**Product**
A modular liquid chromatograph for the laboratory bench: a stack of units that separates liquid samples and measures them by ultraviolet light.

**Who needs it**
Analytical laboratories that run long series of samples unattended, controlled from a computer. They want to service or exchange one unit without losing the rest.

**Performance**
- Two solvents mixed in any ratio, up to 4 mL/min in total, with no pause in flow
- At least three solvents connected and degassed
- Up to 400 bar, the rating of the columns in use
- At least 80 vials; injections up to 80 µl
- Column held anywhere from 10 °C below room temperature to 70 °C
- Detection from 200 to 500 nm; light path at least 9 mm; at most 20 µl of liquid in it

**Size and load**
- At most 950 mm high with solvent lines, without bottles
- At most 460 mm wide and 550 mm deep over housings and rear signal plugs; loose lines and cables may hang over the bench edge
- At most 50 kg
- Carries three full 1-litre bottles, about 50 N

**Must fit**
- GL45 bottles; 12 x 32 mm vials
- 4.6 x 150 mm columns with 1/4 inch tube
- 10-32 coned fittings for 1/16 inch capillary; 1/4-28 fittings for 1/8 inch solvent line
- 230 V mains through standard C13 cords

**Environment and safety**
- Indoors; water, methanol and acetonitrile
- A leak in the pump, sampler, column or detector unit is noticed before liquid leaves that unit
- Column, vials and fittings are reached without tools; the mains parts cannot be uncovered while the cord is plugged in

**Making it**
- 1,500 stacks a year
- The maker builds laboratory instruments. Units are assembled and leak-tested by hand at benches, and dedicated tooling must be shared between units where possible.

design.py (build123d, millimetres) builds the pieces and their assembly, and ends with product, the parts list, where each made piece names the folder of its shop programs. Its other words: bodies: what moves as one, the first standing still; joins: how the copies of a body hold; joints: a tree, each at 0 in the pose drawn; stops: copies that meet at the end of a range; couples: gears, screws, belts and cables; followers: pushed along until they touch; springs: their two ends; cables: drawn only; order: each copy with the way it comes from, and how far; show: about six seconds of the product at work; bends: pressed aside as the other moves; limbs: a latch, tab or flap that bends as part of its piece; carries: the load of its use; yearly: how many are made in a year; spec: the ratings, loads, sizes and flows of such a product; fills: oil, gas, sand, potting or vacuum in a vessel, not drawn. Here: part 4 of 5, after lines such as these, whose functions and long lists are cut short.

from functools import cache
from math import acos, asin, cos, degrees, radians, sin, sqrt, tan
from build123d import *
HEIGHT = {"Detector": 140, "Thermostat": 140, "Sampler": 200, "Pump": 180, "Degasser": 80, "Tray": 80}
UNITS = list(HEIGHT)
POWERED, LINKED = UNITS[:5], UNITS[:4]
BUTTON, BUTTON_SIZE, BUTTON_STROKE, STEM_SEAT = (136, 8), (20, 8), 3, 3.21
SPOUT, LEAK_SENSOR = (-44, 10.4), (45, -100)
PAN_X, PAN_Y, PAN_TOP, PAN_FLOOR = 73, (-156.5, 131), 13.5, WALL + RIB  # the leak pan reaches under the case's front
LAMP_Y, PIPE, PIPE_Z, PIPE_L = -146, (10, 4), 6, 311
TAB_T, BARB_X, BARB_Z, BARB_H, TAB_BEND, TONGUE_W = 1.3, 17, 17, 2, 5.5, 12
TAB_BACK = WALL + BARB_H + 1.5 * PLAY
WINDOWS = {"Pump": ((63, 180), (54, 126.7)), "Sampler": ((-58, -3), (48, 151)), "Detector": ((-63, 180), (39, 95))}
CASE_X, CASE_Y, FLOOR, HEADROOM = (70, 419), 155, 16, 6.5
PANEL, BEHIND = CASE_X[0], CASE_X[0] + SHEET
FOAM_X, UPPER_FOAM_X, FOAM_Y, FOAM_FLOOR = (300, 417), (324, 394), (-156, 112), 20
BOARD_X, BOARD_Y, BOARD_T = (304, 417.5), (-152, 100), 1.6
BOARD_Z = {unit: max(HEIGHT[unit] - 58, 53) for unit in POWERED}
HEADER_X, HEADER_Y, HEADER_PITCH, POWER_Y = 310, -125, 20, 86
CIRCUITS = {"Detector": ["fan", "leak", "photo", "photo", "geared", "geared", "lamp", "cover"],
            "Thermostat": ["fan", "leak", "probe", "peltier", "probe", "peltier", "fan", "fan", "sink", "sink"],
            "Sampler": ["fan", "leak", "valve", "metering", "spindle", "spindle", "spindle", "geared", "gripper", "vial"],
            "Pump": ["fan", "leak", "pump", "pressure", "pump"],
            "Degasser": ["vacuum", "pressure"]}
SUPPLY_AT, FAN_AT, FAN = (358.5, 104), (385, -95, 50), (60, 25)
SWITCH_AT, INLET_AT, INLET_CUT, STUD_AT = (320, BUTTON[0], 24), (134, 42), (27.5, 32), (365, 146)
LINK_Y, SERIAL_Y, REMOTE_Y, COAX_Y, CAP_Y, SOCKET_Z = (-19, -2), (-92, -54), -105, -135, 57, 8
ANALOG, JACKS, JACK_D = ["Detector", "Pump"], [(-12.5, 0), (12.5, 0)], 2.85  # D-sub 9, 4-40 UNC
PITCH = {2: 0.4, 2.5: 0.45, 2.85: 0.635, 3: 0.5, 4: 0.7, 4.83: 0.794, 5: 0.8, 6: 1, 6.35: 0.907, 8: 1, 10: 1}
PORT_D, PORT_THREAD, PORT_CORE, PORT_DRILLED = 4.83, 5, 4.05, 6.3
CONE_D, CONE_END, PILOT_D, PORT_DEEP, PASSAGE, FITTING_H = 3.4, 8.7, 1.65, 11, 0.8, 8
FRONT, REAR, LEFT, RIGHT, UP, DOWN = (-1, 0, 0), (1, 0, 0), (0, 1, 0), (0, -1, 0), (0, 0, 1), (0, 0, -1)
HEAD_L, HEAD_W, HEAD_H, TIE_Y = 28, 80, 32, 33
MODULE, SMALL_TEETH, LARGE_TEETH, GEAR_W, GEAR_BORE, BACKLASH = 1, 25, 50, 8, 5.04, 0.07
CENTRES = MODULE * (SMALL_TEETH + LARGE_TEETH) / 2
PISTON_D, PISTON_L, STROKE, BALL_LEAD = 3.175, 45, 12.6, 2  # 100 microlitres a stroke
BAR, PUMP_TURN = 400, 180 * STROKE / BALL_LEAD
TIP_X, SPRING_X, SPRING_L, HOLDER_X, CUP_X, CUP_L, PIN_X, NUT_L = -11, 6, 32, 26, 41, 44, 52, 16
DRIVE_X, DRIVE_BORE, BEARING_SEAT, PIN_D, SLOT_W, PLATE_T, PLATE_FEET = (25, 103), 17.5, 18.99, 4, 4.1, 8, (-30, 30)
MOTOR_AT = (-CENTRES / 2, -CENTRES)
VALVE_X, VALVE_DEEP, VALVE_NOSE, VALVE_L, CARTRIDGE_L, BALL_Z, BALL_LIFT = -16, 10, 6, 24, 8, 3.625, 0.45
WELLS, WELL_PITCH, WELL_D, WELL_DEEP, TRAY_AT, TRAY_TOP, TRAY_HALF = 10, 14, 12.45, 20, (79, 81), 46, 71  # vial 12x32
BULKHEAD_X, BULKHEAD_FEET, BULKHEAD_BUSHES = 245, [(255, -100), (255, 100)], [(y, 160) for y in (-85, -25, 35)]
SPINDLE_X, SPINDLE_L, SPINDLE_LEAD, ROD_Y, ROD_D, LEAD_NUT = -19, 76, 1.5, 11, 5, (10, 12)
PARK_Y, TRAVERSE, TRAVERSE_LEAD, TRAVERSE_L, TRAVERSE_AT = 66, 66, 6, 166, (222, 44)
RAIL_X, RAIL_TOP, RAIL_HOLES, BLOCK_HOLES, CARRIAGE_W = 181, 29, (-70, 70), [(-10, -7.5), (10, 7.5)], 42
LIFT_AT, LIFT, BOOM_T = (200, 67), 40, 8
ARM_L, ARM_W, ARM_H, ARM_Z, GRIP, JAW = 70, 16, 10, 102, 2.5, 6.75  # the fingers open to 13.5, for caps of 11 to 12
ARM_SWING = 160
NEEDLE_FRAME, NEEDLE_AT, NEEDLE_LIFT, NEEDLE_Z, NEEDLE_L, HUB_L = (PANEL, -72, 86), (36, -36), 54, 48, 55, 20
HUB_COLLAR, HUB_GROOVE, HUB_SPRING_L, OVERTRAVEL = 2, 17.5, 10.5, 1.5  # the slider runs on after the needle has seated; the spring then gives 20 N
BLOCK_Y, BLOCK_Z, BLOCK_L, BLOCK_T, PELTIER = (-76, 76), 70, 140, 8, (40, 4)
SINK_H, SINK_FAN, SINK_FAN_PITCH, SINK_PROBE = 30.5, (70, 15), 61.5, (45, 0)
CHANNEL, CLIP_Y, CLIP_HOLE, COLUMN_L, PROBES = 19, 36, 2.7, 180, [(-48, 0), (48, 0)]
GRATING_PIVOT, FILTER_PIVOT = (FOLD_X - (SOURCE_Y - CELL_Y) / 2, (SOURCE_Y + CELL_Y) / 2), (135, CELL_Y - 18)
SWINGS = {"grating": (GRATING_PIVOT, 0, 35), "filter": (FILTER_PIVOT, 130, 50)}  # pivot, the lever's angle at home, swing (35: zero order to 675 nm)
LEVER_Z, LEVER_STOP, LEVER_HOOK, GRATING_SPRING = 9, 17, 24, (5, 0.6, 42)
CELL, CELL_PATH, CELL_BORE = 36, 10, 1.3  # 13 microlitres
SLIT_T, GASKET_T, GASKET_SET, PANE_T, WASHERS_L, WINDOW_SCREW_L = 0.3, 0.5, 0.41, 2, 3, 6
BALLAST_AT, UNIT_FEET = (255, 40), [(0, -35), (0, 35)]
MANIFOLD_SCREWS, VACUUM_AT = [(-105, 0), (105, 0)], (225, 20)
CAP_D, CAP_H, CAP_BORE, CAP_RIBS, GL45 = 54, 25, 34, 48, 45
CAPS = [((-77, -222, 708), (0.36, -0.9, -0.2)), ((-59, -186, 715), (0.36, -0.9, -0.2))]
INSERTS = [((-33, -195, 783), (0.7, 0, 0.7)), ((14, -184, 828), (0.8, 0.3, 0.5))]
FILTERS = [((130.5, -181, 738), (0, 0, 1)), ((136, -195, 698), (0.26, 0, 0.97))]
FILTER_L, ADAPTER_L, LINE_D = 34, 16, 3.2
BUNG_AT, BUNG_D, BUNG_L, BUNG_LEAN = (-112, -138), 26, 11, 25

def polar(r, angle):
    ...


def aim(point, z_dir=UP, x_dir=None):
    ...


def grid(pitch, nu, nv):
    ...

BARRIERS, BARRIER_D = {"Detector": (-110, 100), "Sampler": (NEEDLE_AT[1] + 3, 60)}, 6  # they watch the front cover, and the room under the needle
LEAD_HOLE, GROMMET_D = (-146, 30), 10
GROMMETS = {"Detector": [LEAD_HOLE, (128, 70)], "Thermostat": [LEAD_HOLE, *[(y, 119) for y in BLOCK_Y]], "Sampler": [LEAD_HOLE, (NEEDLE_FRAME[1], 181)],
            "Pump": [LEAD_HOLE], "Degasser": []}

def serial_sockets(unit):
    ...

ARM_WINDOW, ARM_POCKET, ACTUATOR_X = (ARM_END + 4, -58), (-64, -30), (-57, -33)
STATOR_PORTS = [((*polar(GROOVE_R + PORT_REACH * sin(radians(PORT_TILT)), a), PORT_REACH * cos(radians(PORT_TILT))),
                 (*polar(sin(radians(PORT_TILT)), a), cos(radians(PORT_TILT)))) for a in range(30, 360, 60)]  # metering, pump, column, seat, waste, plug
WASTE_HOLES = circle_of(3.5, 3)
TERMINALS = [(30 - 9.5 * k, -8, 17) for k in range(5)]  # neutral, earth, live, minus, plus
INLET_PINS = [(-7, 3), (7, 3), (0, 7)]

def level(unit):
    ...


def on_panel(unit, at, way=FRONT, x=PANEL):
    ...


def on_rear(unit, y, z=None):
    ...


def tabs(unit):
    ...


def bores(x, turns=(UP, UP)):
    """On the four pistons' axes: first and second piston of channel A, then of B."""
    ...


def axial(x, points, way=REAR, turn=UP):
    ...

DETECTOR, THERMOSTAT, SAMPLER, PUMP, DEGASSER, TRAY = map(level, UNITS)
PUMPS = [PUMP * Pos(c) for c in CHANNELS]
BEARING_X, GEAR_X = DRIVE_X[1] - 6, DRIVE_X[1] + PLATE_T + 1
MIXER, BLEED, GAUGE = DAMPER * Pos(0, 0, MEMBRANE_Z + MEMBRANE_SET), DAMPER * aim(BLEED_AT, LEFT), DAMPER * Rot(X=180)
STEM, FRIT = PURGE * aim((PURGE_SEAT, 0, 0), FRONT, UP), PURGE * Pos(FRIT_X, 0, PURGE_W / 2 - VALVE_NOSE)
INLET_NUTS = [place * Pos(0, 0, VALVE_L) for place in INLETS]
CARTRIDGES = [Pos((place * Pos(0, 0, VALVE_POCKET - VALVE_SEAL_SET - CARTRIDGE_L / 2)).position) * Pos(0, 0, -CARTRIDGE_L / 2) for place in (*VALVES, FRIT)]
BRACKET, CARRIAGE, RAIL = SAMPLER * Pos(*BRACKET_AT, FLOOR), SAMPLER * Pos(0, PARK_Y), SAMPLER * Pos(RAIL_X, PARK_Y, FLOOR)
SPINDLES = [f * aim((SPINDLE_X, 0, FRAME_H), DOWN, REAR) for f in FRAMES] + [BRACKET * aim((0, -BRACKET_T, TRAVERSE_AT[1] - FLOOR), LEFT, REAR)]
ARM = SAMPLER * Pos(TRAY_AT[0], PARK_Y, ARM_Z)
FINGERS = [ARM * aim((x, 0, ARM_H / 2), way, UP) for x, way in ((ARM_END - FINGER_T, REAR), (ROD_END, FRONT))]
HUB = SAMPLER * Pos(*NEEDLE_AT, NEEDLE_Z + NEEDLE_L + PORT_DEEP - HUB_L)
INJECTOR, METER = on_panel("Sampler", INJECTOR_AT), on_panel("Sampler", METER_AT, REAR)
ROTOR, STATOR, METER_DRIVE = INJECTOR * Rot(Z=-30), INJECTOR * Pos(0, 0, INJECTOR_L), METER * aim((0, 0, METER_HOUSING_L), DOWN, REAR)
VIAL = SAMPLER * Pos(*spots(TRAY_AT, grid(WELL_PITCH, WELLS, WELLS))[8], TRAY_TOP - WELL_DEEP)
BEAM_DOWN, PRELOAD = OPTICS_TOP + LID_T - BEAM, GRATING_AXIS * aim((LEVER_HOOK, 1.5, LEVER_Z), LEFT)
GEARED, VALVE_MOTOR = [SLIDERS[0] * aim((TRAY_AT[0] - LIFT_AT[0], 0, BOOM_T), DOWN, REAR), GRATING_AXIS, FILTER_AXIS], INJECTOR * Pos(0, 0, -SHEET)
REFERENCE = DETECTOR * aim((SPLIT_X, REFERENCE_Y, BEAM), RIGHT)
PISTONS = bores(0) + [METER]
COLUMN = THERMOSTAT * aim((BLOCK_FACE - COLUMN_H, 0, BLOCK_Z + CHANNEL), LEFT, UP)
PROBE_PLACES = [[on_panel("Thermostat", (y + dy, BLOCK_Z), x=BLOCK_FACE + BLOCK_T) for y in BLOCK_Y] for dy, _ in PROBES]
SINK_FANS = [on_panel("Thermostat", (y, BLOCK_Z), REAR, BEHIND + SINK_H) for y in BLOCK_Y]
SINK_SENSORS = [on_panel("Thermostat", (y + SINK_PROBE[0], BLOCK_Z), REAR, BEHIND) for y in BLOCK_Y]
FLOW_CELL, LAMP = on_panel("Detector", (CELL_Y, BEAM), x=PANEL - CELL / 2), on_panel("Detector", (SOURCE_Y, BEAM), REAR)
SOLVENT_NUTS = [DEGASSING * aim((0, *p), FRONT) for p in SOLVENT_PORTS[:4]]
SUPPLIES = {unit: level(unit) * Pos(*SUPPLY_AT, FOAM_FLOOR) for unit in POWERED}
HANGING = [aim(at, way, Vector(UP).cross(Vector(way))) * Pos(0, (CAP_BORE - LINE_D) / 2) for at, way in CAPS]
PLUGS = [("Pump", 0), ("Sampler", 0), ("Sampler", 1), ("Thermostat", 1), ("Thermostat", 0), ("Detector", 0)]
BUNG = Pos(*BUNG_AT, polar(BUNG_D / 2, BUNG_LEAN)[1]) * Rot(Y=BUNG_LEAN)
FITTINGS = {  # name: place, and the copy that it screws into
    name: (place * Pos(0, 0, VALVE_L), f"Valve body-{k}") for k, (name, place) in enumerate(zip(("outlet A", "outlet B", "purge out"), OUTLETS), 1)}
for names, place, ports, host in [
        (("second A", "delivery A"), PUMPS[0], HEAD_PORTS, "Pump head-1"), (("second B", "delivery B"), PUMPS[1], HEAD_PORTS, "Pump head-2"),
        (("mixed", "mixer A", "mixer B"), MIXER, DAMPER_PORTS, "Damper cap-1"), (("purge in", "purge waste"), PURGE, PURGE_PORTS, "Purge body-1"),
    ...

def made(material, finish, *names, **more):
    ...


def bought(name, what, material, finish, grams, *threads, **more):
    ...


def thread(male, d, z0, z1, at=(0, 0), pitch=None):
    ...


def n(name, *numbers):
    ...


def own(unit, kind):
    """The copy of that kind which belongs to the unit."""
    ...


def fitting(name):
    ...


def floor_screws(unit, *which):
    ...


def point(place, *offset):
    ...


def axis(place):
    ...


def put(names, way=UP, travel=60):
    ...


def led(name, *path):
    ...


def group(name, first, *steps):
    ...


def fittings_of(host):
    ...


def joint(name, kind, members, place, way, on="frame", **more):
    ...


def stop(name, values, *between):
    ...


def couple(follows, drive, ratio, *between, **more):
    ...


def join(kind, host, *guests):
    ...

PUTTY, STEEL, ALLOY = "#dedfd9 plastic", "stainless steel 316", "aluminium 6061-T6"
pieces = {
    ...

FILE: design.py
    **made(STEEL, "stainless steel", "Piston holder", "Damper body", "Damper cap", "Needle", "Needle hub", "Injector shaft", "Stator", "Metering head"),
    **made(STEEL, "stainless steel", "Pump head", threads=[thread(False, 10, s * HEAD_H / 2, s * 9, (VALVE_X, CENTRES / 2)) for s in (-1, 1)]),
    **made(STEEL, "stainless steel", "Valve body", "Inlet valve body", threads=[thread(True, 10, 0, 5.8)]),
    **made(STEEL, "stainless steel", "Purge body", threads=[thread(False, 8, 0, 0) | {"to": [8, 0, 0]}]),
    **made(STEEL, "stainless steel", "Purge stem", threads=[thread(True, 8, 18, 27)]),
    **made(STEEL, "stainless steel", "Flow cell", threads=[thread(False, 8, s * CELL / 2, s * 9) for s in (-1, 1)]),
    **made(STEEL, "stainless steel", "Window screw", threads=[thread(True, 8, 0, WINDOW_SCREW_L)]),
    **made("stainless steel 304", "stainless steel", "Piston spring", "Needle spring", "Grating spring", "Finger", "Slit", "Needle guard"),
    **made("stainless spring steel 301", "stainless steel", "Column clip", flexible=True),
    **made(ALLOY, "aluminium", "Piston housing", "Drive housing", "Motor plate", "Gripper arm", "Injector body", "Metering housing"),
    **made(ALLOY, "black anodised aluminium", "Grating holder", "Optics lid"),
    **made("aluminium 6063-T6", "aluminium", "Lift frame", "Carriage", "Motor bracket", "Seat holder", "Tray guide", "Heat block", "Heat sink"),
    **made("aluminium A356", "black paint", "Optics housing"),
    **made("brass C360", "brass", "Push cup"),
    **made("sintered steel", "grey steel", "Small gear"),
    **made("steel C45", "blackened steel", "Large gear"),
    **made("acetal (POM)", "black plastic", "Lift slider", "Needle slider", "Purge knob"),
    **made("PEEK", "#b9a585 plastic", "Needle seat", "Rotor seal", "Manifold", "Valve seal", "Support ring"),
    **made("PTFE", "white plastic", "Damper membrane", "Cell gasket", "Cap insert", "Filter adapter", "Waste bung"),
    **made("PP", "#c9cac6 plastic", "Vial tray"),
    **made("PP", "#8d9296 plastic", "Bottle cap", threads=[thread(False, GL45, 0, CAP_H - 6, pitch=4)]),
    **made("PP-GF30", "black plastic", "Vacuum chamber"),
    **made("rubber EPDM", "black rubber", "Chamber gasket", "Vacuum hose"),
    **{name: {"bought": size, "material": "stainless steel A2"} for size, names in {
        "ISO4762 M2x4": ["Finger screw"], "ISO4762 M2.5x6": ["Clip screw"], "ISO4762 M3x8": ["Motor screw", "Injector screw", "Optics screw", "Guard screw"],
        "ISO4762 M3x6": ["Floor screw", "Ear screw", "Sink screw", "Manifold screw"], "ISO4762 M3x12": ["Carriage screw", "Chamber screw", "Stem stop screw", "Post screw"],
        "ISO4762 M3x16": ["Block screw", "Spring post"], "ISO4762 M3x45": ["Cell screw", "Fan screw"], "ISO4762 M4x6": ["Panel screw", "Hood screw", "Bleed screw"],
        "ISO4762 M4x12": ["Plate screw", "Frame screw"], "ISO4762 M4x20": ["Stator screw"], "ISO4762 M4x40": ["Metering screw"], "ISO4762 M4x45": ["Purge screw"],
        "ISO4762 M5x60": ["Head screw"], "ISO4762 M6x25": ["Damper screw"], "ISO7045 M3x6": ["Top screw", "Slot screw"], "TAPPING 2.9x9.5": ["Base screw"],
        "ISO4026 M3x4": ["Short set screw"], "ISO4026 M3x6": ["Set screw", "Gear screw"], "ISO4026 M3x16": ["Stop screw"], "ISO4762 M3x25": ["Holder screw"],
        "ISO2338 4x10": ["Guide pin"], "ISO2338 2.5x6": ["Rotor pin"], "ISO2338 4x16": ["Arm stop"], "ISO2338 4x20": ["Head dowel"],
        "DIN6799 7": ["Hub clip"], "ISO4032 M3": ["Post nut"]}.items() for name in names},
    "Inner ring": {"bought": "BEARING 626"}, "Outer ring": {"bought": "BEARING 626"}, "Tray magnet": {"bought": "MAGNET 6x3"},
    "Stem O-ring": {"bought": "ORING 3.5x1", "material": "rubber FFKM"}, "Seat O-ring": {"bought": "ORING 8.5x1", "material": "rubber EPDM"},
    **bought("Sensor sealing ring", "flat sealing ring DIN 7603 10 x 14 x 1, copper, for M10", "copper", "copper", 0.6),
    **bought("Bleed sealing ring", "flat sealing ring DIN 7603 4 x 8 x 1, copper, for M4", "copper", "copper", 0.3),
    **bought("Power supply", "switch-mode mains unit 24 V 150 W, 6.5 A, 159 x 97 x 30", "aluminium", "aluminium", 480),
    **bought("Degasser power supply", "switch-mode mains unit 24 V 50 W, 2.2 A, 99 x 82 x 30", "aluminium", "aluminium", 230),
    **bought("Fan", "axial fan 60 x 60 x 25, 24 V 2 W", "pbt", "black plastic", 64),
    **bought("Sink fan", "axial fan 70 x 70 x 15, 24 V 2 W, 50 m3/h", "pbt", "black plastic", 55),
    **bought("Light barrier", "reflex light barrier 5 V, range 100, snap-in for a hole of 6", "pbt", "black plastic", 1),
    **bought("Mains inlet", "IEC appliance inlet C14, 10 A, with fuse, snap-in, 1 mm panel", "pa6", "black plastic", 17),
    **bought("Mains switch", what := "latching push switch 250 V 4 A, 3 mm stroke", "pa6", "black plastic", 12),
    **bought("Switch stem", what, "pa6", "white plastic", 0.2),
    **bought("Earth stud", "self-clinching earth stud M4 with nut and tags", "brass", "brass", 3),
    **bought("Grommet", "cable bush 7 for a hole of 10", "rubber", "black rubber", 0.3),
    **bought("Leak sensor", "leak sensor, thermistor pair 5 x 11", "epoxy", "black plastic", 1),
    **bought("Link socket", "double RJ45 socket for a board", "pbt", "nickel", 8),
    **bought("Link plug", "RJ45 plug of a moulded patch cable", "PVC", "#d0cfc0 plastic", 6),
    **bought("Serial socket", "D-sub 9 socket for a board", "pbt", "nickel", 9, *[thread(False, JACK_D, -1, -7, p) for p in JACKS]),
    **bought("Jack screw", "D-sub jack screw 4-40 x 6", "brass", "nickel", 1, thread(True, JACK_D, 0, -6)),
    **bought("Coax socket", "BNC socket for a board", "brass", "nickel", 14),
    **bought("Port cap", "snap-in dust cap for a 24-way port", "LDPE", "#d8343c plastic", 4),
    **bought("Fitting", "capillary fitting 10-32 with ferrule, for 1/16 inch tube", STEEL, "stainless steel", 2, thread(True, PORT_D, 4, -4.4)),
    **bought("Blank plug", "solid plug for a coned 10-32 port", STEEL, "stainless steel", 2, thread(True, PORT_D, 4, -4.4)),
    **bought("Solvent fitting", "flangeless fitting 1/4-28 with ferrule, for 1/8 inch tube", "PEEK", "#b9a585 plastic", 1, thread(True, 6.35, 4, -5.5)),
    **bought("Purge frit", "filter cartridge 6 x 8, PTFE frit 10 um in a steel sleeve", STEEL, "stainless steel", 1.4),
    **bought("Check valve cartridge", what := "check valve cartridge, ruby ball on a sapphire seat, 400 bar", STEEL, "stainless steel", 1.4),
    **bought("Check valve ball", what, "ruby", "red plastic", 0.01),
    **bought("Piston seal", "spring-energised PTFE seal 3.175 x 7 x 3", "PTFE", "black plastic", 0.2, flexible=True),
    **bought("Piston", "polished sapphire rod 3.175 x 45", "sapphire", "clear", 1.4),
    **bought("Ball screw", what := "miniature ball screw 8 x 2 with round nut, 1.3 kN", "bearing steel", "bright steel", 22, thread(True, 8, -44, -3, pitch=BALL_LEAD)),
    **bought("Ball nut", what, "bearing steel", "grey steel", 12, thread(False, 8, 0, NUT_L, pitch=BALL_LEAD)),
    **bought("Pump motor", what := "hybrid stepping motor 42 x 48 with encoder, D shaft 5, 24 V 10 W, 1.3 A, 0.55 N m", "steel", "black paint", 366, *[thread(False, 3, 0, -4.5, p) for p in grid(31, 2, 2)]),
    **bought("Pump motor shaft", what, "stainless steel 303", "ground steel", 4),
    **bought("Pressure sensor", "pressure transducer 600 bar, M10 x 1", STEEL, "stainless steel", 45, thread(True, 10, 0, -8)),
    **bought("Vial", "vial 12x32 with cap", "glass", "clear", 3, prop=True),
    **bought("Rail", what := "miniature profile rail 12 with carriage and end stops, 175 long", "stainless steel 440C", "ground steel", 115, *[thread(False, 3, 0, 7, (0, y)) for y in RAIL_HOLES]),
    **bought("Rail block", what, "stainless steel 440C", "ground steel", 35, *[thread(False, 3, 13, 9.5, p) for p in BLOCK_HOLES]),
    **bought("Spindle motor", what := "lead screw stepper motor 27 with encoder, Tr6 spindle and nut, 24 V 4 W, 0.5 A", "steel", "zinc steel", 55),
    **bought("Lift spindle", what, "stainless steel 303", "rolled steel", 16, thread(True, 6, 3, SPINDLE_L, pitch=SPINDLE_LEAD)),
    **bought("Traverse spindle", what, "stainless steel 303", "rolled steel", 33, thread(True, 6, 3, TRAVERSE_L, pitch=SPINDLE_LEAD)),
    **bought("Guide rod", "hardened and ground shaft 5 h6 x 84", "stainless steel 440C", "ground steel", 13),
    **bought("Lift nut", "round lead nut Tr6 x 1.5", "bronze", "bronze", 5, thread(False, 6, 0, LEAD_NUT[1], pitch=SPINDLE_LEAD)),
    **bought("Traverse nut", "round lead nut Tr6 x 6, four starts", "bronze", "bronze", 5, thread(False, 6, 0, LEAD_NUT[1], pitch=SPINDLE_LEAD)),
    **bought("Geared motor", what := "planetary geared stepper motor 27 with encoder, 24 V 6 W, 0.67 A, 1.5 N m", "steel", "zinc steel", 150),
    **bought("Geared motor shaft", what, "steel", "ground steel", 6),
    **bought("Valve motor", what := "planetary geared stepper motor 32 with encoder, D shaft 8, 24 V 8 W, 0.9 A, 3 N m", "steel", "zinc steel", 250),
    **bought("Valve motor shaft", what, "steel", "ground steel", 9),
    **bought("Gripper actuator", what := "micro linear stepper actuator 8 x 8 x 24, 1 W, 0.16 A, 8 N", "steel", "zinc steel", 7),
    **bought("Gripper rod", what, "brass", "brass", 2, thread(False, 2, 0, 5)),
    **bought("Metering actuator", what := "captive linear stepper actuator 27 with encoder, 24 V 6 W, 0.67 A, holds 400 N", "steel", "zinc steel", 150),
    **bought("Metering rod", what, "steel", "ground steel", 5),
    **bought("Disc springs", "pair of disc springs 25 x 12.2 x 1.5, free 4.1, fitted 3.5", "spring steel", "blackened steel", 9),
    **bought("Thrust bearing", "needle thrust bearing 12 x 26 with washers", "stainless steel 440C", "bright steel", 9),
    **bought("Peltier element", "Peltier element 40 x 40, 24 V 50 W", "alumina", "white plastic", 25),
    **bought("Block sensor", "Pt1000 probe 4 x 8", STEEL, "stainless steel", 1),
    **bought("Sink sensor", "thermistor probe 2k2, 4 x 8", "brass", "nickel", 1),
    **bought("Thermal cut-out", "thermal fuse 110 C, 4 x 8", "brass", "nickel", 1),
    **bought("Column", "HPLC column 4.6 x 150, 1/4 inch tube", STEEL, "stainless steel", 60, *[thread(False, PORT_D, s * COLUMN_L / 2, s * (COLUMN_L / 2 - PORT_THREAD)) for s in (-1, 1)]),
    **bought("Deuterium lamp", "deuterium lamp 30 W on an aligned flange", "quartz glass", "aluminium", 70),
    **bought("Lamp supply", "deuterium lamp supply, 24 V 40 W", "aluminium", "aluminium", 200, *[thread(False, 3, 0, 7, p) for p in UNIT_FEET]),
    **bought("Mirror", "UV collimating mirror 20 x 20 x 5, toroidal for 45 degrees, f 46", "glass", "chrome", 5),
    **bought("Focusing mirror", "UV focusing mirror 20 x 20 x 5, toroidal for 45 degrees, f 121", "glass", "chrome", 5),
    **bought("Order filter", "long-pass glass filter 360 nm, 12.5 x 30 x 1", "glass", "clear", 1),
    **bought("Grating", "holographic grating 12.5 x 25 x 5, 1200 lines a mm", "glass", "chrome", 4),
    **bought("Beam splitter", "quartz beam splitter 20 x 30 x 1", "quartz glass", "clear", 1),
    **bought("Cell window", "quartz window 6.8 x 2", "quartz glass", "clear", 0.2),
    **bought("Spring washers", "stack of five disc springs 6.8 x 3.2, free 3.4, fitted 3", "stainless spring steel 301", "stainless steel", 0.5),
    **bought("Reference diode", "UV photodiode in a TO-5 can", "steel", "nickel", 1),
    **bought("Sample diode", "UV photodiode in a flanged mount", "aluminium", "black paint", 6),
    **bought("Membrane coil", "PTFE degassing coil", "PTFE", "white plastic", 20),
    **bought("Vacuum pump", "diaphragm vacuum pump 24 V 8 W with valve and sensor", "pa6", "black plastic", 320, *[thread(False, 3, 0, 7, p) for p in UNIT_FEET]),
    **bought("Inlet filter", "sintered solvent inlet filter 10 um, 1/8 inch stem", STEEL, "stainless steel", 12)}
bodies, joints, joins, stops, couples, followers, springs, limbs, order, cables = {"frame": []}, [], [], [], [], [], [], [], [], []
inside = {}  # the steps that fit each unit's mechanism into its chassis

# ---- Pistons of the pump and of the metering head
for k, place in enumerate(PISTONS, 1):
    half = STROKE / (2 if k % 2 else 4)
    joint(f"piston {k}", "slide", [f"Piston-{k}", f"Piston holder-{k}", f"Piston spring-{k}"], place, REAR, range=[-half, half])
    followers.append({"joint": f"piston {k}", "between": [f"Piston holder-{k}", f"Push cup-{k}" if k < 5 else "Metering rod-1"], "toward": 1})
    springs.append({"copy": f"Piston spring-{k}", "from": ["frame", point(place, 0, 0, SPRING_X)], "to": [f"piston {k}", point(place, 0, 0, SPRING_X + SPRING_L)]})
    join("press", f"Piston holder-{k}", f"Piston-{k}")
    join("press", f"Pump head-{(k + 1) // 2}" if k < 5 else "Metering head-1", f"Piston seal-{k}")
    group(f"piston {k}", f"Piston holder-{k}", put(f"Piston-{k}", FRONT))

# ---- Pump
inside["Pump"] = []
for c, channel in enumerate("AB", 1):
    pair = 2 * c - 1, 2 * c
    pinion, gears = f"Small gear-{c}", (f"Small gear-{c + 2}", f"Large gear-{c}")
    joint(f"pump {channel}", "hinge", [f"Pump motor shaft-{c}", pinion, f"Gear screw-{c}"], axial(DRIVE_X[1], [MOTOR_AT])[c - 1], REAR, range=[-PUMP_TURN, PUMP_TURN])
    couple(f"screw {pair[1]}", f"pump {channel}", -SMALL_TEETH / LARGE_TEETH, gears[1], pinion)
    couple(f"screw {pair[0]}", f"screw {pair[1]}", -LARGE_TEETH / SMALL_TEETH, *gears)
    join("press", f"Piston housing-{c}", *n("Head dowel", *pair))
    valves = []
    for k, gear, lock, half, body, way in zip(pair, gears, n("Gear screw", c + 2, c + 4), (STROKE / 2, STROKE / 4), ("Inlet valve body", "Valve body"), (DOWN, UP)):
        screw, cup, nut, pin, ball, cartridge = (f"{name}-{k}" for name in ("Ball screw", "Push cup", "Ball nut", "Guide pin", "Check valve ball", "Check valve cartridge"))
        joint(f"screw {k}", "hinge", [screw, f"Inner ring-{k}", gear, lock], bores(BEARING_X + 3)[k - 1], REAR)
        joint(f"cup {k}", "slide", [cup, nut, pin], bores(PIN_X)[k - 1], REAR, range=[-half, half])
        joint(f"ball {k}", "slide", [ball], CARTRIDGES[k - 1] * Pos(0, 0, BALL_Z), UP, range=[0, BALL_LIFT], holds_by="load")
        couple(f"cup {k}", f"screw {k}", -BALL_LEAD / 360, nut, screw)
        stop(f"cup {k}", (-half, half), pin, f"Drive housing-{c}")
        stop(f"ball {k}", (0, BALL_LIFT), ball, cartridge)
        join("press", screw, f"Inner ring-{k}")
        join("press", cup, nut, pin)
        join("press", f"Drive housing-{c}", f"Outer ring-{k}")
        group(f"spindle {k}", [screw, nut], put([f"Inner ring-{k}", f"Outer ring-{k}"], REAR), put(cup, FRONT))
        valves += [put(p, way) for p in (f"Valve seal-{2 * k - 1}", [cartridge, ball], f"Valve seal-{2 * k}", f"{body}-{c}")]
    head = group(f"head {channel}", f"Pump head-{c}", put(n("Piston seal", *pair), REAR), *valves, put(f"Solvent fitting-{c + 4}", DOWN),
                 *fittings_of(f"Valve body-{c}"), *fittings_of(f"Pump head-{c}"))
    guide = group(f"piston guide {channel}", f"Piston housing-{c}", put(n("Support ring", *pair) + n("Head dowel", *pair), FRONT))
    drive = group(f"drive {channel}", f"Drive housing-{c}", *[put(f"@spindle {k}", REAR, 80) for k in pair], put(n("Guide pin", *pair)),
                  put(f"Motor plate-{c}", REAR), put(n("Plate screw", *pair), REAR), put([f"Pump motor-{c}", f"Pump motor shaft-{c}"], FRONT, 110),
                  put(n("Motor screw", *pair), REAR), *[put(gear, REAR) for gear in (pinion, *gears)],
                  *[put(f"Gear screw-{c + 2 * j}", way, 10) for j, way in enumerate((DOWN, RIGHT, UP))])
    inside["Pump"] += [led(drive, (24, 0, 0), (0, 0, 180)), put(floor_screws("Pump", *pair), DOWN), *[put(f"@piston {k}", FRONT) for k in pair],
                       put(n("Piston spring", *pair), FRONT), put(guide, FRONT), put(head, FRONT), put(n("Head screw", *pair), FRONT, 70)]
joint("purge", "screw", ["Purge stem-1", "Purge knob-1", "Stem O-ring-1"], STEM, FRONT, pitch=PITCH[8], range=[0, 360], after={"pump cover": 35})
stop("purge", [360], "Purge stem-1", "Stem stop screw-1")
stop("purge", [0], "Purge stem-1", "Purge body-1")
join("press", "Purge stem-1", "Purge knob-1")
stem = group("stem", "Purge stem-1", put("Stem O-ring-1", REAR), put("Purge knob-1", FRONT))
purge = group("purge valve", "Purge body-1", *map(put, ("Valve seal-9", "Purge frit-1", "Valve seal-10", "Valve body-3")), *fittings_of("Valve body-3"))
damper = group("damper", "Damper body-1", put("Sensor sealing ring-1", REAR), put("Pressure sensor-1", REAR), put("Damper membrane-1", FRONT), put("Damper cap-1", FRONT),
               put(n("Damper screw", *range(1, 7)), FRONT), put("Bleed sealing ring-1", axis(BLEED)), put("Bleed screw-1", axis(BLEED)), *fittings_of("Damper cap-1"))
inside["Pump"][:0] = [put(damper, FRONT), put(n("Panel screw", 1, 2), REAR)]
inside["Pump"] += [put(purge, FRONT, 80), put(n("Purge screw", 1, 2), FRONT), put(stem, FRONT), put("Stem stop screw-1", UP, 20), *fittings_of("Purge body-1")]

# ---- Sampler
join("press", "Vial tray-1", "Tray magnet-1")
joint("tray", "slide", ["Vial tray-1", "Tray magnet-1"], SAMPLER * Pos(*TRAY_AT, FLOOR), FRONT, range=[0, 165], comes_out=True)
stop("tray", [0], "Vial tray-1", "Sampler chassis-1")
joint("vial", "slide", ["Vial-1"], VIAL, UP, "tray", range=[0, WELL_DEEP + 2], loose=True, after={"tray": 165})
joint("carriage", "slide", ["Carriage-1", "Rail block-1", "Traverse nut-1", "Lift frame-1", "Spindle motor-1", *n("Carriage screw", 1, 2), *n("Frame screw", 1, 2),
                            *n("Guide rod", 1, 2), *n("Ear screw", 1, 2)], RAIL, LEFT, range=[-TRAVERSE, TRAVERSE])
joint("lift", "slide", ["Lift slider-1", "Lift nut-1", "Arm stop-1", "Geared motor-1", *n("Ear screw", 7, 8)], SPINDLES[0], UP, "carriage", range=[-LIFT, 0])
joint("arm", "hinge", ["Gripper arm-1", "Geared motor shaft-1", "Gripper actuator-1", "Finger-1", "Finger screw-1", "Set screw-1", "Short set screw-1"],
      GEARED[0], UP, "lift", range=[-ARM_SWING, ARM_SWING])
joint("grip", "slide", ["Gripper rod-1", "Finger-2", "Finger screw-2"], FINGERS[1], FRONT, "arm", range=[0, GRIP + 0.3], holds_by=["Gripper rod-1", "Gripper actuator-1"])
joint("needle", "slide", ["Needle slider-1", "Lift nut-2"], SPINDLES[1], UP, range=[0, NEEDLE_LIFT])
joint("needle hub", "slide", ["Needle hub-1", "Needle-1", "Hub clip-1", "Needle spring-1", fitting("needle")], HUB, UP, "needle", range=[-OVERTRAVEL, 0])
followers.append({"joint": "needle hub", "between": ["Needle-1", "Needle seat-1"], "toward": -1})
springs.append({"copy": "Needle spring-1", "from": ["needle hub", point(HUB, 0, 0, HUB_COLLAR)], "to": ["needle", point(HUB, 0, 0, HUB_COLLAR + HUB_SPRING_L)]})
for name, spindle, nut, place, way, on, lead, travel in (
        ("lift", "Lift spindle-1", "Lift nut-1", SPINDLES[0], UP, "carriage", SPINDLE_LEAD, (-LIFT, 0)),
        ("needle", "Lift spindle-2", "Lift nut-2", SPINDLES[1], UP, "frame", SPINDLE_LEAD, (0, NEEDLE_LIFT)),
        ("carriage", "Traverse spindle-1", "Traverse nut-1", SPINDLES[2], LEFT, "frame", TRAVERSE_LEAD, (-TRAVERSE, TRAVERSE))):
    joint(f"{name} motor", "hinge", [spindle], place, way, on, range=sorted(-360 * t / lead for t in travel))
    couple(name, f"{name} motor", -lead / 360, nut, spindle, starts=round(lead / SPINDLE_LEAD))
joint("valve", "hinge", ["Injector shaft-1", "Valve motor shaft-1", "Stop screw-1", "Rotor seal-1", *n("Rotor pin", 1, 2)], INJECTOR, FRONT, range=[0, 60])
joint("metering", "slide", ["Metering rod-1"], METER_DRIVE, REAR, range=[-STROKE / 2, STROKE / 2], holds_by=["Metering rod-1", "Metering actuator-1"])
stop("carriage", (-TRAVERSE, TRAVERSE), "Rail block-1", "Rail-1")
stop("lift", (-LIFT, 0), "Lift slider-1", "Lift frame-1")
stop("arm", (-ARM_SWING, ARM_SWING), "Gripper arm-1", "Arm stop-1")
stop("needle", (0, NEEDLE_LIFT), "Needle slider-1", "Lift frame-2")
stop("needle hub", [-OVERTRAVEL], "Hub clip-1", "Needle slider-1")
stop("valve", (0, 60), "Stop screw-1", "Injector body-1")
join("press", "Carriage-1", "Traverse nut-1")
join("press", "Lift slider-1", "Arm stop-1")
join("press", "Seat O-ring-1", "Seat holder-1", "Needle seat-1")
join("press", "Metering housing-1", *n("Head dowel", 5, 6))
join("snap", "Bulkhead-1", *n("Grommet", 9, 10, 11))
join("press", "Injector shaft-1", *n("Rotor pin", 1, 2))
join("braze", "Needle hub-1", "Needle-1")
lifts = []
for k, slider in enumerate(("Lift slider-1", "Needle slider-1"), 1):
    join("press", slider, f"Lift nut-{k}")
    join("press", f"Lift frame-{k}", *n("Guide rod", 2 * k - 1, 2 * k))
    lifts.append(group(f"lift {k}", f"Lift frame-{k}", put(group(f"slider {k}", slider, put(f"Lift nut-{k}")), FRONT), put(n("Guide rod", 2 * k - 1, 2 * k), UP, 90),
                       put([f"Spindle motor-{k}", f"Lift spindle-{k}"], UP, 90), put(n("Ear screw", 2 * k - 1, 2 * k))))
arm = group("arm", "Gripper arm-1", put(group("gripper", ["Gripper actuator-1", "Gripper rod-1"], put("Finger-2", FRONT), put("Finger screw-2", FRONT))),
            put("Short set screw-1", LEFT), put("Finger-1", FRONT), put("Finger screw-1", FRONT))
traverse = group("traverse", "Motor bracket-1", put(["Spindle motor-3", "Traverse spindle-1"], RIGHT, 200), put(n("Ear screw", 5, 6), RIGHT))
transport = group("transport", ["Rail-1", "Rail block-1"], put("Carriage-1"), put(n("Carriage screw", 1, 2)), put("Traverse nut-1", LEFT), put(lifts[0], FRONT),
                  put(n("Frame screw", 1, 2), REAR), put(["Geared motor-1", "Geared motor shaft-1"]), put(n("Ear screw", 7, 8)), put(arm, DOWN),
                  put("Set screw-1", REAR, 20), put("Arm stop-1"), put(traverse, RIGHT, 170))
needle = group("needle", "Needle hub-1", put("Needle-1", DOWN), put("Needle spring-1"))
station = group("needle station", lifts[1], put(needle, DOWN), put("Hub clip-1", FRONT, 20), *fittings_of("Needle hub-1"))
seat = group("seat", "Seat holder-1", put(group("needle seat", "Needle seat-1", put("Seat O-ring-1", DOWN))), *fittings_of("Needle seat-1"))
bulkhead = group("bulkhead", "Bulkhead-1", *[put(grommet, FRONT, 3) for grommet in n("Grommet", 9, 10, 11)])
rotor = group("rotor", "Injector shaft-1", put(n("Rotor pin", 1, 2), FRONT), put("Rotor seal-1", FRONT))
injector = group("injector", "Injector body-1", *[put(p, FRONT) for p in ("Disc springs-1", "Thrust bearing-1", rotor, "Stator-1", n("Stator screw", 1, 2, 3))],
                 *fittings_of("Stator-1"), put("Blank plug-1", axis(STATOR * aim(*STATOR_PORTS[5])), 14))
meter_head = group("metering head", "Metering head-1", put("Piston seal-5", REAR), *fittings_of("Metering head-1"))
meter = group("metering drive", "Metering housing-1", put(["Support ring-5", *n("Head dowel", 5, 6)], FRONT),
              *[put(p, REAR, 80) for p in ("Piston spring-5", "@piston 5", ["Metering actuator-1", "Metering rod-1"], n("Ear screw", 9, 10))])
inside["Sampler"] = [put(station, FRONT), put(n("Panel screw", 3, 4), REAR), led(seat, (0, 0, -4), (-60, 0, 0)), put(n("Panel screw", 5, 6), REAR), put(injector, FRONT),
                     put(["Valve motor-1", "Valve motor shaft-1"], REAR), put(n("Injector screw", 1, 2), REAR), put("Stop screw-1", axis(ROTOR * Rot(Y=90)), 30),
                     put(meter, REAR), put(meter_head, FRONT), put(n("Metering screw", 1, 2), FRONT), put(transport, LEFT, 220), put(floor_screws("Sampler", 1, 2, 3, 4), DOWN),
                     put(bulkhead, UP, 190), put(floor_screws("Sampler", 5, 6), DOWN), put(n("Tray guide", 1, 2), FRONT, 170), put(floor_screws("Sampler", 7, 8, 9, 10), DOWN),
                     put("Needle guard-1", FRONT), put(n("Guard screw", 1, 2), FRONT)]

# ---- Thermostat
joint("column", "slide", ["Column-1", fitting("column in"), fitting("column out")], COLUMN, FRONT, range=[0, 14], loose=True,
      after={"thermostat cover": 35}, holds_by=["Column clip-1", "Column-1"])
inside["Thermostat"] = [put(n("Heat sink", 1, 2), REAR), put(n("Sink screw", 1, 2, 3, 4), FRONT), put(n("Peltier element", 1, 2), FRONT), put(n("Heat block", 1, 2), FRONT),
                        put(n("Block screw", 1, 2, 3, 4), FRONT), put(n("Block sensor", 1, 2) + n("Thermal cut-out", 1, 2), FRONT), put(n("Column clip", 1, 2), FRONT),
                        put(n("Clip screw", 1, 2), FRONT), put(n("Sink sensor", 1, 2) + n("Sink fan", 1, 2), REAR), put(n("Fan screw", 1, 2, 3, 4), REAR),
                        put(group("column", "Column-1", *fittings_of("Column-1")), FRONT)]
for k in (1, 2):
    join("glue", f"Heat block-{k}", f"Block sensor-{k}", f"Thermal cut-out-{k}")
    join("glue", f"Heat sink-{k}", f"Sink sensor-{k}")

# ---- Detector
drives = []
for k, (name, optic) in enumerate(zip(SWINGS, ("Grating-1", "Order filter-1")), 1):
    holder, lever, shaft, ahead = f"Grating holder-{k}", f"Holder screw-{k}", f"Geared motor shaft-{k + 1}", axis(GEARED[k] * Rot(Y=90))
    joint(name, "hinge", [holder, optic, shaft, lever], GEARED[k], UP, range=[0, SWINGS[name][2]])
    stop(name, [0], lever, f"Post screw-{2 * k - 1}")
    stop(name, [SWINGS[name][2]], lever, f"Post screw-{2 * k}")
    join("glue", holder, optic)
    drives += [put([f"Geared motor-{k + 1}", shaft]), put(n("Ear screw", 2 * k + 9, 2 * k + 10)), put(group(name, holder, put(optic, ahead)), DOWN), put(lever, ahead, 30)]
springs.append({"copy": "Grating spring-1", "from": ["grating", point(PRELOAD)], "to": ["frame", point(PRELOAD, 0, 0, GRATING_SPRING[2])]})  # takes up the gears' backlash
lid = group("grating drive", "Optics lid-1", *drives, put(n("Post screw", 1, 2, 3, 4)), put("Spring post-1", DOWN), put("Post nut-1"), put("Grating spring-1", DOWN))
fixed_optics = "Mirror-1", "Focusing mirror-1", "Beam splitter-1"
join("glue", "Optics housing-1", "Slit-1", "Reference diode-1", *fixed_optics)
optics = group("optics", "Optics housing-1", put("Slit-1", FRONT, 80), put("Reference diode-1", RIGHT), *map(put, fixed_optics), put(lid), put(n("Optics screw", 1, 2, 3, 4)))
cell = group("cell", "Flow cell-1", *[put(f"{name}-{k}", way) for k, way in ((1, FRONT), (2, REAR)) for name in ("Cell gasket", "Cell window", "Spring washers", "Window screw")],
             *fittings_of("Flow cell-1"))
inside["Detector"] = [led(optics, (22, 0, 0), (0, 0, 130)), put(floor_screws("Detector", 3, 4), DOWN), put("Deuterium lamp-1", FRONT), put(n("Optics screw", 5, 6), FRONT),
                      put(cell, FRONT), put("Sample diode-1", FRONT), put(n("Cell screw", 1, 2), FRONT), put("Lamp supply-1"), put(floor_screws("Detector", 1, 2), DOWN),
                      put("Lamp hood-1", FRONT), put(n("Hood screw", 1, 2), FRONT)]

# ---- Degasser
coils = []
for k, coil in enumerate(n("Membrane coil", 1, 2, 3, 4)):
    nuts = n("Solvent fitting", 2 * k + 7, 2 * k + 8)
    join("crimp", coil, *nuts)  # the ferrules close on its ends
    coils.append(group(f"coil {k + 1}", coil, put(nuts, FRONT)))
join("press", "Vacuum hose-1", "Vacuum chamber-1", "Vacuum pump-1")
chamber = group("chamber", "Manifold-1", *[put(p, REAR, 70) for p in (*coils, "Chamber gasket-1", "Vacuum chamber-1", n("Chamber screw", *range(1, 9)), "Vacuum hose-1")])
inside["Degasser"] = [put(chamber, LEFT, 260), put(n("Manifold screw", 1, 2), FRONT), put(n("Solvent fitting", 1, 2, 3, 4), FRONT),
                      led("Vacuum pump-1", (12, 0, 0), (0, 0, 70)), put(floor_screws("Degasser", 1, 2), DOWN)]

# ---- What every unit has
for k, unit in enumerate(UNITS, 1):
    name, sides = unit.lower(), [own(unit, "right side"), own(unit, "left side")]
    catches = n("Release tab", 2 * k - 1, 2 * k) if unit in LINKED else n("Small release tab", 2 * k - 9, 2 * k - 8)
    cover, panes = own(unit, "front cover"), n(f"{unit} window", *range(1, 3 if unit == "Pump" else 2)) * (unit in WINDOWS)
    join("weld", cover, *panes)
    for catch, host in zip(catches, {"Pump": panes[::-1], "Detector": [cover, *panes]}.get(unit, [cover, cover])):
        join("weld", host, catch)
    group(f"{name} cover", cover, *[put(p, REAR) for p in panes + catches])
    limbs += [{"name": f"{name} {hand} tab", "of": catch, "box": [[-5, -1, -21], [25, 8, 21]], "at": point(place, -5, TAB_BACK + TAB_T / 2, 0), "axis": axis(place), "range": [0, TAB_BEND]}
              for hand, catch, place in zip(("right", "left"), catches, tabs(unit))]
    joint(f"{name} cover", "slide", [cover, *catches, *panes], tabs(unit)[0], FRONT, range=[0, 35], comes_out=True,
          after={f"{name} {hand} tab": TAB_BEND for hand in ("right", "left")})
    join("rests", own(unit, "base"), own(unit, "leak pan"))
    if unit == "Tray":
        group(name, "Tray base-1", put(own(unit, "leak pan")), put(sides), put("Solvent tub-1", UP, 90), put(n("Base screw", 11, 12), DOWN))
        continue
    base, top, chassis, board, foam, button, switch, stem, supply = (own(unit, kind) for kind in (
        "base", "top", "chassis", "board", "lower foam", "power button", "mains switch", "switch stem", "power supply"))
    fan, leak, cap = ([own(unit, kind)] * (unit in LINKED) for kind in ("fan", "leak sensor", "port cap"))
    sockets = [f"Link socket-{k}", *n("Serial socket", 2 * k - 1, 2 * k)] if unit in LINKED else ["Serial socket-9"]
    sockets += [f"Coax socket-{j}" for j, other in enumerate(ANALOG, 1) if other == unit]
    jacks = [f"Jack screw-{4 * k - 3 + j}" for j in range(2 * len(serial_sockets(unit)))]
    grommets = [f"Grommet-{j}" for j, other in enumerate([u for u in LINKED for _ in GROMMETS[u]], 1) if other == unit]
    barrier = [f"Light barrier-{j}" for j, other in enumerate(BARRIERS, 1) if other == unit]
    joint(f"{name} power", "slide", [button, stem], level(unit) * Pos(SWITCH_AT), REAR, range=[0, BUTTON_STROKE], holds_by=[stem, switch])
    join("press", button, stem)
    join("press", foam, supply, own(unit, "upper foam"), *fan)
    join("press", own(unit, "leak pan"), *leak)
    join("press", top, own(unit, "light pipe"))
    join("press", chassis, own(unit, "earth stud"))
    join("snap", chassis, own(unit, "mains inlet"), *cap, *grommets, *barrier)
    join("solder", board, *sockets)
    join("rests", top, own(UNITS[k], "base"))
    group(name, chassis, put(own(unit, "earth stud")), *[put(grommet, FRONT, 3) for grommet in grommets], *[put(p, FRONT, 16) for p in barrier], *inside[unit],
          put(group(f"{name} base", base, led(button, (9, 0, 0), (0, 0, 30)), put(own(unit, "leak pan")), *map(put, leak)), DOWN),
          led(group(f"{name} switch", [switch, stem]), (6, 0, 0), (0, 0, 200)), put(n("Base screw", 2 * k - 1, 2 * k), UP, 20),
          put(group(f"{name} foam", foam, put([supply, *fan], UP, 140)), RIGHT, 280), led(group(f"{name} board", board, put(sockets, UP if unit in LINKED else DOWN)), (-42, 0, 0), (0, 0, 80)),
          put([own(unit, "mains inlet"), *cap, *jacks], REAR), put(own(unit, "upper foam"), UP, 70), put(own(unit, "case cover"), UP, HEIGHT[unit]), put(sides, UP, HEIGHT[unit]), put(top),
          put(n("Top screw", *range(4 * k - 3, 4 * k + 1))), put(own(unit, "light pipe"), FRONT, PIPE_L + 10))
for k, (unit, _) in enumerate(PLUGS, 1):
    join("snap", own(unit, "link socket"), f"Link plug-{k}")
tray = group("loaded tray", "Vial tray-1", put("Tray magnet-1", REAR), put("Vial-1"))
order += [{"put": ["@detector"]}, *[put("@" + unit.lower(), UP, 20) for unit in UNITS[1:]], put(n("Link plug", *range(1, 7)), REAR), put(tray, FRONT, 170),
          put(n("Slot cover", 1, 2, 3), REAR), put(n("Slot screw", *range(1, 7)), REAR), put("Waste bung-1"),
          *[put(f"@{unit.lower()} cover", FRONT, 80) for unit in UNITS]]
for k in (2, 1):
    joint(f"cap {k}", "hinge", [f"Bottle cap-{k}"], HANGING[k - 1] * Pos(0, 0, CAP_H - 1), axis(HANGING[k - 1]), range=[-10, 10], slack=True)
    join("press", f"Filter adapter-{k}", f"Inlet filter-{k}")
    order += [put(f"{name}-{k}", way, 8) for name, way in (("Cap insert", INSERTS[k - 1][1]), ("Bottle cap", CAPS[k - 1][1]), ("Filter adapter", DOWN))]
    order.append(put(f"Inlet filter-{k}", axis(aim(*FILTERS[k - 1]) * Rot(X=180)), 10))


# ---- Wires, lines and capillaries
def end(place, out=0, body="frame"):
    return [body, point(place, 0, 0, out), axis(place)]


def run(d, finish, frame, first, last, *via):
    """A point on the way is (x, y, z), or (x, y, z, body) where the line carries that body."""
    way = [first[1], *[point(frame, *p[:3]) for p in via], last[1]]
    between = [[(*p, "frame")[3], way[k], list((Vector(way[k + 1]) - Vector(way[k - 1])).normalized())] for k, p in enumerate(via, 1)]
    cables.append({"d": d, "finish": finish, "through": [first, *between, [*last[:2], [-v for v in last[2]]]]})

def leads(frame, first, last, *via, back=None, d=1.3):
    """A red and a black wire side by side; back is where the black one ends, if that is elsewhere."""
    def beside(at, gap):
        return [at[0], list(Vector(at[1]) + Vector(REAR if abs(at[2][1]) > 0.9 else LEFT) * gap), at[2]]

    for colour, gap, (finish, *further) in (("red", -0.54 * d, [last]), ("black", 0.54 * d, back or [last])):
        run(d, f"{colour} plastic", frame, beside(first, gap), beside(finish, gap), *[(x, y + gap, z) for x, y, z in (*via, *further)])


def capillary(name):
    return end(FITTINGS[name][0], FITTING_H, next((body for body, members in bodies.items() if fitting(name) in members), "frame"))


def through(y, z):
    """Forward through a hole of the front panel."""
    return [(PANEL + x, y, z) for x in (14, 1, -8)]


def service_loop(x, y, wide, low):
    """Slack that hangs between bulkhead and carriage, for the whole travel of carriage, lift and arm."""
    return [(x, y, 135), (x, y + wide / 6, low + 15), (x, y + wide / 2, low), (x, y + 5 * wide / 6, low + 15), (x, y + wide, 140)]


LOADS = {  # where each header's cable ends, and its way there; fan and leak sensor come first
    "Detector": [(end(REFERENCE, 6), (130, -90, 62)),
                 (end(FLOW_CELL, CELL / 2 + 10), (200, -110, 60), *through(LEAD_HOLE[0] + 2, LEAD_HOLE[1]), (14, -60, 48)),
                 *[(end(DETECTOR * aim((x + 13.5, y, 120), REAR)),) for x, y in (FILTER_PIVOT, GRATING_PIVOT)], (end(DETECTOR * Pos(*BALLAST_AT, FLOOR), 35),),
                 (end(on_panel("Detector", BARRIERS["Detector"], REAR), 14), (220, -95, 104))],
    "Thermostat": [load for k, (y, z) in enumerate(GROMMETS["Thermostat"][1:]) for load in (
        (end(PROBE_PLACES[0][k], BLOCK_T), *through(y - 2, z), (36, y - 48, 100)), (end(PROBE_PLACES[1][k], BLOCK_T), *through(y + 2, z), (36, y + 48, 100)))]
    + [(end(fan * Pos(32, 22), SINK_FAN[1]),) for fan in SINK_FANS] + [(end(sensor, BLOCK_T), (135, sensor.position.Y, BLOCK_Z + 4)) for sensor in SINK_SENSORS],
    "Sampler": [(end(VALVE_MOTOR * Rot(X=180), 62),), (end(METER_DRIVE * Rot(X=180), 50),),
                (end(SPINDLES[1] * aim((13.5, 0, -11), REAR)), *through(*GROMMETS["Sampler"][1])[:2]), (end(SPINDLES[2] * aim((13.5, 0, -11), REAR)),),
                (end(SPINDLES[0] * aim((13.5, 0, -11), REAR), body="carriage"), *service_loop(220, -25, 85, 90)),
                (end(GEARED[0] * aim((13.5, 0, -40), REAR), body="lift"), *service_loop(226, 35, 45, 105), (212, 76, 181), (150, 70, 181)),
                (end(ARM * Pos(ACTUATOR_X[1] - 3, 0, ARM_H - 1), body="arm"), *service_loop(232, 35, -45, 105), (215, 10, 184), (160, 22, 183), (90, 30, 150)),
                (end(on_panel("Sampler", BARRIERS["Sampler"], REAR), 14), (236, -30, 150), (150, -45, 80))],
    "Pump": [(end(PUMPS[1] * aim((DRIVE_X[1] - 40, MOTOR_AT[0] + 21.15, MOTOR_AT[1]), LEFT)), (176, -48, 50), (115, -55, 40)),
             (end(GAUGE, 35),), (end(PUMPS[0] * aim((DRIVE_X[1] - 40, MOTOR_AT[0] - 21.15, MOTOR_AT[1]), RIGHT)), (130, 35, 42))],
    "Degasser": [(end(DEGASSER * aim((VACUUM_AT[0] + 28, VACUUM_AT[1] + y, 45), REAR)),) for y in (-35, -20)]}
PELTIERS = {k: [[end(THERMOSTAT * aim((BEHIND - 2.5, y + dy, BLOCK_Z - 20), DOWN)), (36, y + 40, 45), (60, y + dy + 4, 30)] for dy in (15, -15)]
            for k, y in zip((3, 5), BLOCK_Y)}  # by header; each lies in series with its cut-out
for unit in POWERED:
    here, top, rear = level(unit), BOARD_Z[unit] + BOARD_T, on_rear(unit, *INLET_AT) * Rot(Z=180)
    common = [(end(here * aim((FAN_AT[0], FAN_AT[1] - 23, FAN_AT[2] + 23), FRONT)), (300, -112, top - 14)),
              (end(here * Pos(*LEAK_SENSOR, PAN_FLOOR + 11)), (230, -150, 34), *through(LEAD_HOLE[0] - 2, LEAD_HOLE[1]))] * (unit in LINKED)
    for k, (last, *via) in enumerate(common + LOADS[unit]):
        y = HEADER_Y + k * HEADER_PITCH
        plus, minus = PELTIERS[k] if CIRCUITS[unit][k] == "peltier" else (None, None)
        if unit == "Sampler" and k:  # three cables to each bush of the bulkhead
            bush = BULKHEAD_BUSHES[(k - 1) // 3]
            via = [*[(BULKHEAD_X + x, bush[0], bush[1] + 1.5 * (k % 3 - 1)) for x in (8, 0, -6)], *[(234, -105, 145), (234, -146, 60)] * (k == 1), *via]
        leads(here, end(here * Pos(HEADER_X, y, top)), last, (FOAM_X[0] - 4, y, top + 14), *via, back=minus)
        if plus:
            run(1.3, "red plastic", here, last, *plus)
    neutral, live, earth = (end(rear * aim((*pin, -32), DOWN)) for pin in INLET_PINS)
    poles = [end(here * Pos(SWITCH_AT) * aim((30, y, 0), REAR)) for y in (4, -4)]
    screws, stud = [end(SUPPLIES[unit] * Pos(t)) for t in TERMINALS], end(here * Pos(*STUD_AT, FLOOR), 9)
    run(2, "brown plastic", here, live, poles[0], (368, 134, 31))
    run(2, "brown plastic", here, poles[1], screws[2], (362, 124, 40))
    run(2, "blue plastic", here, neutral, screws[0], (380, 130, 46), (380, 114, 48))
    run(2, "green and yellow plastic", here, earth, stud, (372, 150, 38))
    run(2, "green and yellow plastic", here, stud, screws[1], (372, 126, 50))
    for screw, colour, y in zip(screws[3:], ("black", "red"), (POWER_Y + 2, POWER_Y - 2)):
        run(2, f"{colour} plastic", here, screw, end(here * Pos(HEADER_X, y, top)), (340, y + 36, 48), (314, y + 24, top + 13))
leads(DETECTOR, end(DETECTOR * Pos(BALLAST_AT[0], BALLAST_AT[1] + 35, FLOOR), 35), end(LAMP * Rot(X=180), 16), (215, 124, 70),
      *through(*GROMMETS["Detector"][1]), (44, 100, 60), d=2.5)  # high-voltage wire

RUNS = [("delivery A", "mixer A", PUMP, (0, 62, 74), (12, 18, 68)), ("delivery B", "mixer B", PUMP, (-1, -98, 74), (12, -18, 68)),
        *[(f"outlet {c}", f"second {c}", place, (-26, 24, 48), (-36, 24, 0), (-32, 0, -34)) for c, place in zip("AB", PUMPS)],
        ("mixed", "purge in", PUMP, (16, 4, 90), (45, 45, 114)),
        ("purge out", "from pump", PUMP, (48, 70, 164), (6, -16, 110), (6, -18, 20), (6, -18, -20), (2, -96, -105)),
        ("to meter", "meter in", SAMPLER, (6, -116, 100), (18, -122, 132)), ("seat", "from seat", SAMPLER, (30, -50, 20), (6, -115, 32)),
        ("meter out", "needle", SAMPLER, (50, -115, 176), (22, -90, 176), (28, -50, 176)),
        ("to column", "column in", THERMOSTAT, (3, -110, 205), (5, -26, 172), (5, -22, 150), (5, -22, 120), (30, 0, 58), (56, 2, 51), *[(60, y, 51) for y in (16, 40, 76, 112, 136, 146, 153)], (54, 162, 70), (49, 135, 89)),
        ("column out", "cell in", THERMOSTAT, (36, -112, 80), (8, -22, 34), (7, -18, 10), (7, -18, -18), (36, 0, -60), (48, -2, -104), (55, -18, -120))]
for first, last, frame, *via in RUNS:
    run(1.6, "stainless steel", frame, capillary(first), capillary(last), *via)
for k, (first, frame, *via) in enumerate([("purge waste", PUMP, (46, 130, 128), (38, 112, 146), (24, 60, 140), (10, -22, 90), (10, -22, 20), (10, -22, -20)),
                                          ("valve waste", SAMPLER, (4, -100, 36), (10, -28, 26)), ("cell out", DETECTOR, (34, -30, 94))]):
    y = -22 - 2 * k
    run(1.6, "white plastic", frame, capillary(first), end(BUNG * Pos(WASTE_HOLES[k]), BUNG_L), *via,
        *[(x, y + dy, z - frame.position.Z) for x, dy, z in ((10, 0, 70), (8, 0, 20), (-14, -12, 4), (-49, -23, 3), (-61, -94, 5), (-92, -116, 26))])
for k, via in enumerate(([(517, -20, 599), (567, -20, 528), (590, -20, 455), (541, -20, 408)], [(495, 0, 382), (524, 0, 274), (504, 0, 207)],
                         [(557, -20, 180), (609, -20, 85), (556, -20, 27), (499, -20, 55)])):
    run(5.5, "#bdbdae plastic", Location(), *[end(on_rear(unit, LINK_Y[way]), 41) for unit, way in PLUGS[2 * k:2 * k + 2]], *via)
for k, via in enumerate(([(-28, -240, 722), (22, -205, 774), (50, -176, 847), (112, -181, 826)], [(-18, -216, 724), (30, -195, 775), (53, -176, 844), (128, -186, 818)])):
    y, insert, cap = 8 + 8 * k, aim(*INSERTS[k]), HANGING[k]
    run(LINE_D, "clear", Location(), end(SOLVENT_NUTS[2 * k], 14), end(aim(*FILTERS[k]), FILTER_L - 6 + ADAPTER_L), (20, y + 10, 712), (7, y, 735), (7, y, 780), (7, y, 830),
        (30, -70, 850), *[(-4, -172, 832)] * (k == 0), *[point(insert, 0, 0, z) for z in (16, 3, -10)], *[(-10, -180, 764)] * k,
        point(cap, 0, 0, -4), (*point(cap, 0, 0, CAP_H - 1), f"cap {k + 1}"), point(cap, 0, 0, CAP_H + 5), *via)
    run(LINE_D, "clear", DEGASSER, end(SOLVENT_NUTS[2 * k + 1], 14), end(INLET_NUTS[k], 14), (20, y + 10, 40), (7, y, 15), (7, y, -20), (2, 40 - 80 * k, -140), (16, 105 - 176 * k, -158))
run(2, "black plastic", Location(), end(aim((84, -176, 856), FRONT)), end(aim((80, -178, 851), FRONT)), (48, -172, 850), (45, -176, 844), (52, -181, 847))  # twist tie
for (x, y), tail in (((-49, -47), (16, 16, 22)), ((-61, -118), (4, 0, 13))):  # two more bundle the waste lines
    run(2, "black plastic", Pos(x, y), end(Pos(x, y) * aim(tail, DOWN)), end(Pos(x, y) * aim((2, -3, 10), DOWN)), (-1, 5, 6), (-1, 0, 1.2), (-1, -5, 5))

# ---- Use
def act(name, travel, grip, at, by, *curve, **more):
    return {"act": name, "from": 0, "to": travel, "grip": grip, "at": at, "by": by, "curve": curve, "source": "worked", **more}


def flow(first, last, **more):
    first, last = (INLET_NUTS[0] if name == "inlet A" else FITTINGS[name][0] for name in (first, last))
    return {"of": "water", "bar": BAR, "in": point(first, 0, 0, -12), "out": point(last, 0, 0, -12), "bore": 0.25, **more}


def pumping(stroke, seconds, **moves):
    return {"move": {"pump A": stroke * PUMP_TURN, "pump B": -stroke * PUMP_TURN} | {name.replace("_", " "): v for name, v in moves.items()}, "seconds": seconds}


def over_vial(reach):
    """Arm and carriage with the vial so far from the pivot; as one finger closes, they bring the fixed one to the cap."""
    swing = degrees(acos((TRAY_AT[0] - VIAL.position.X) / reach))
    return {"arm": -swing, "carriage_motor": -360 * (VIAL.position.Y - PARK_Y - polar(reach, swing)[1]) / TRAVERSE_LEAD}
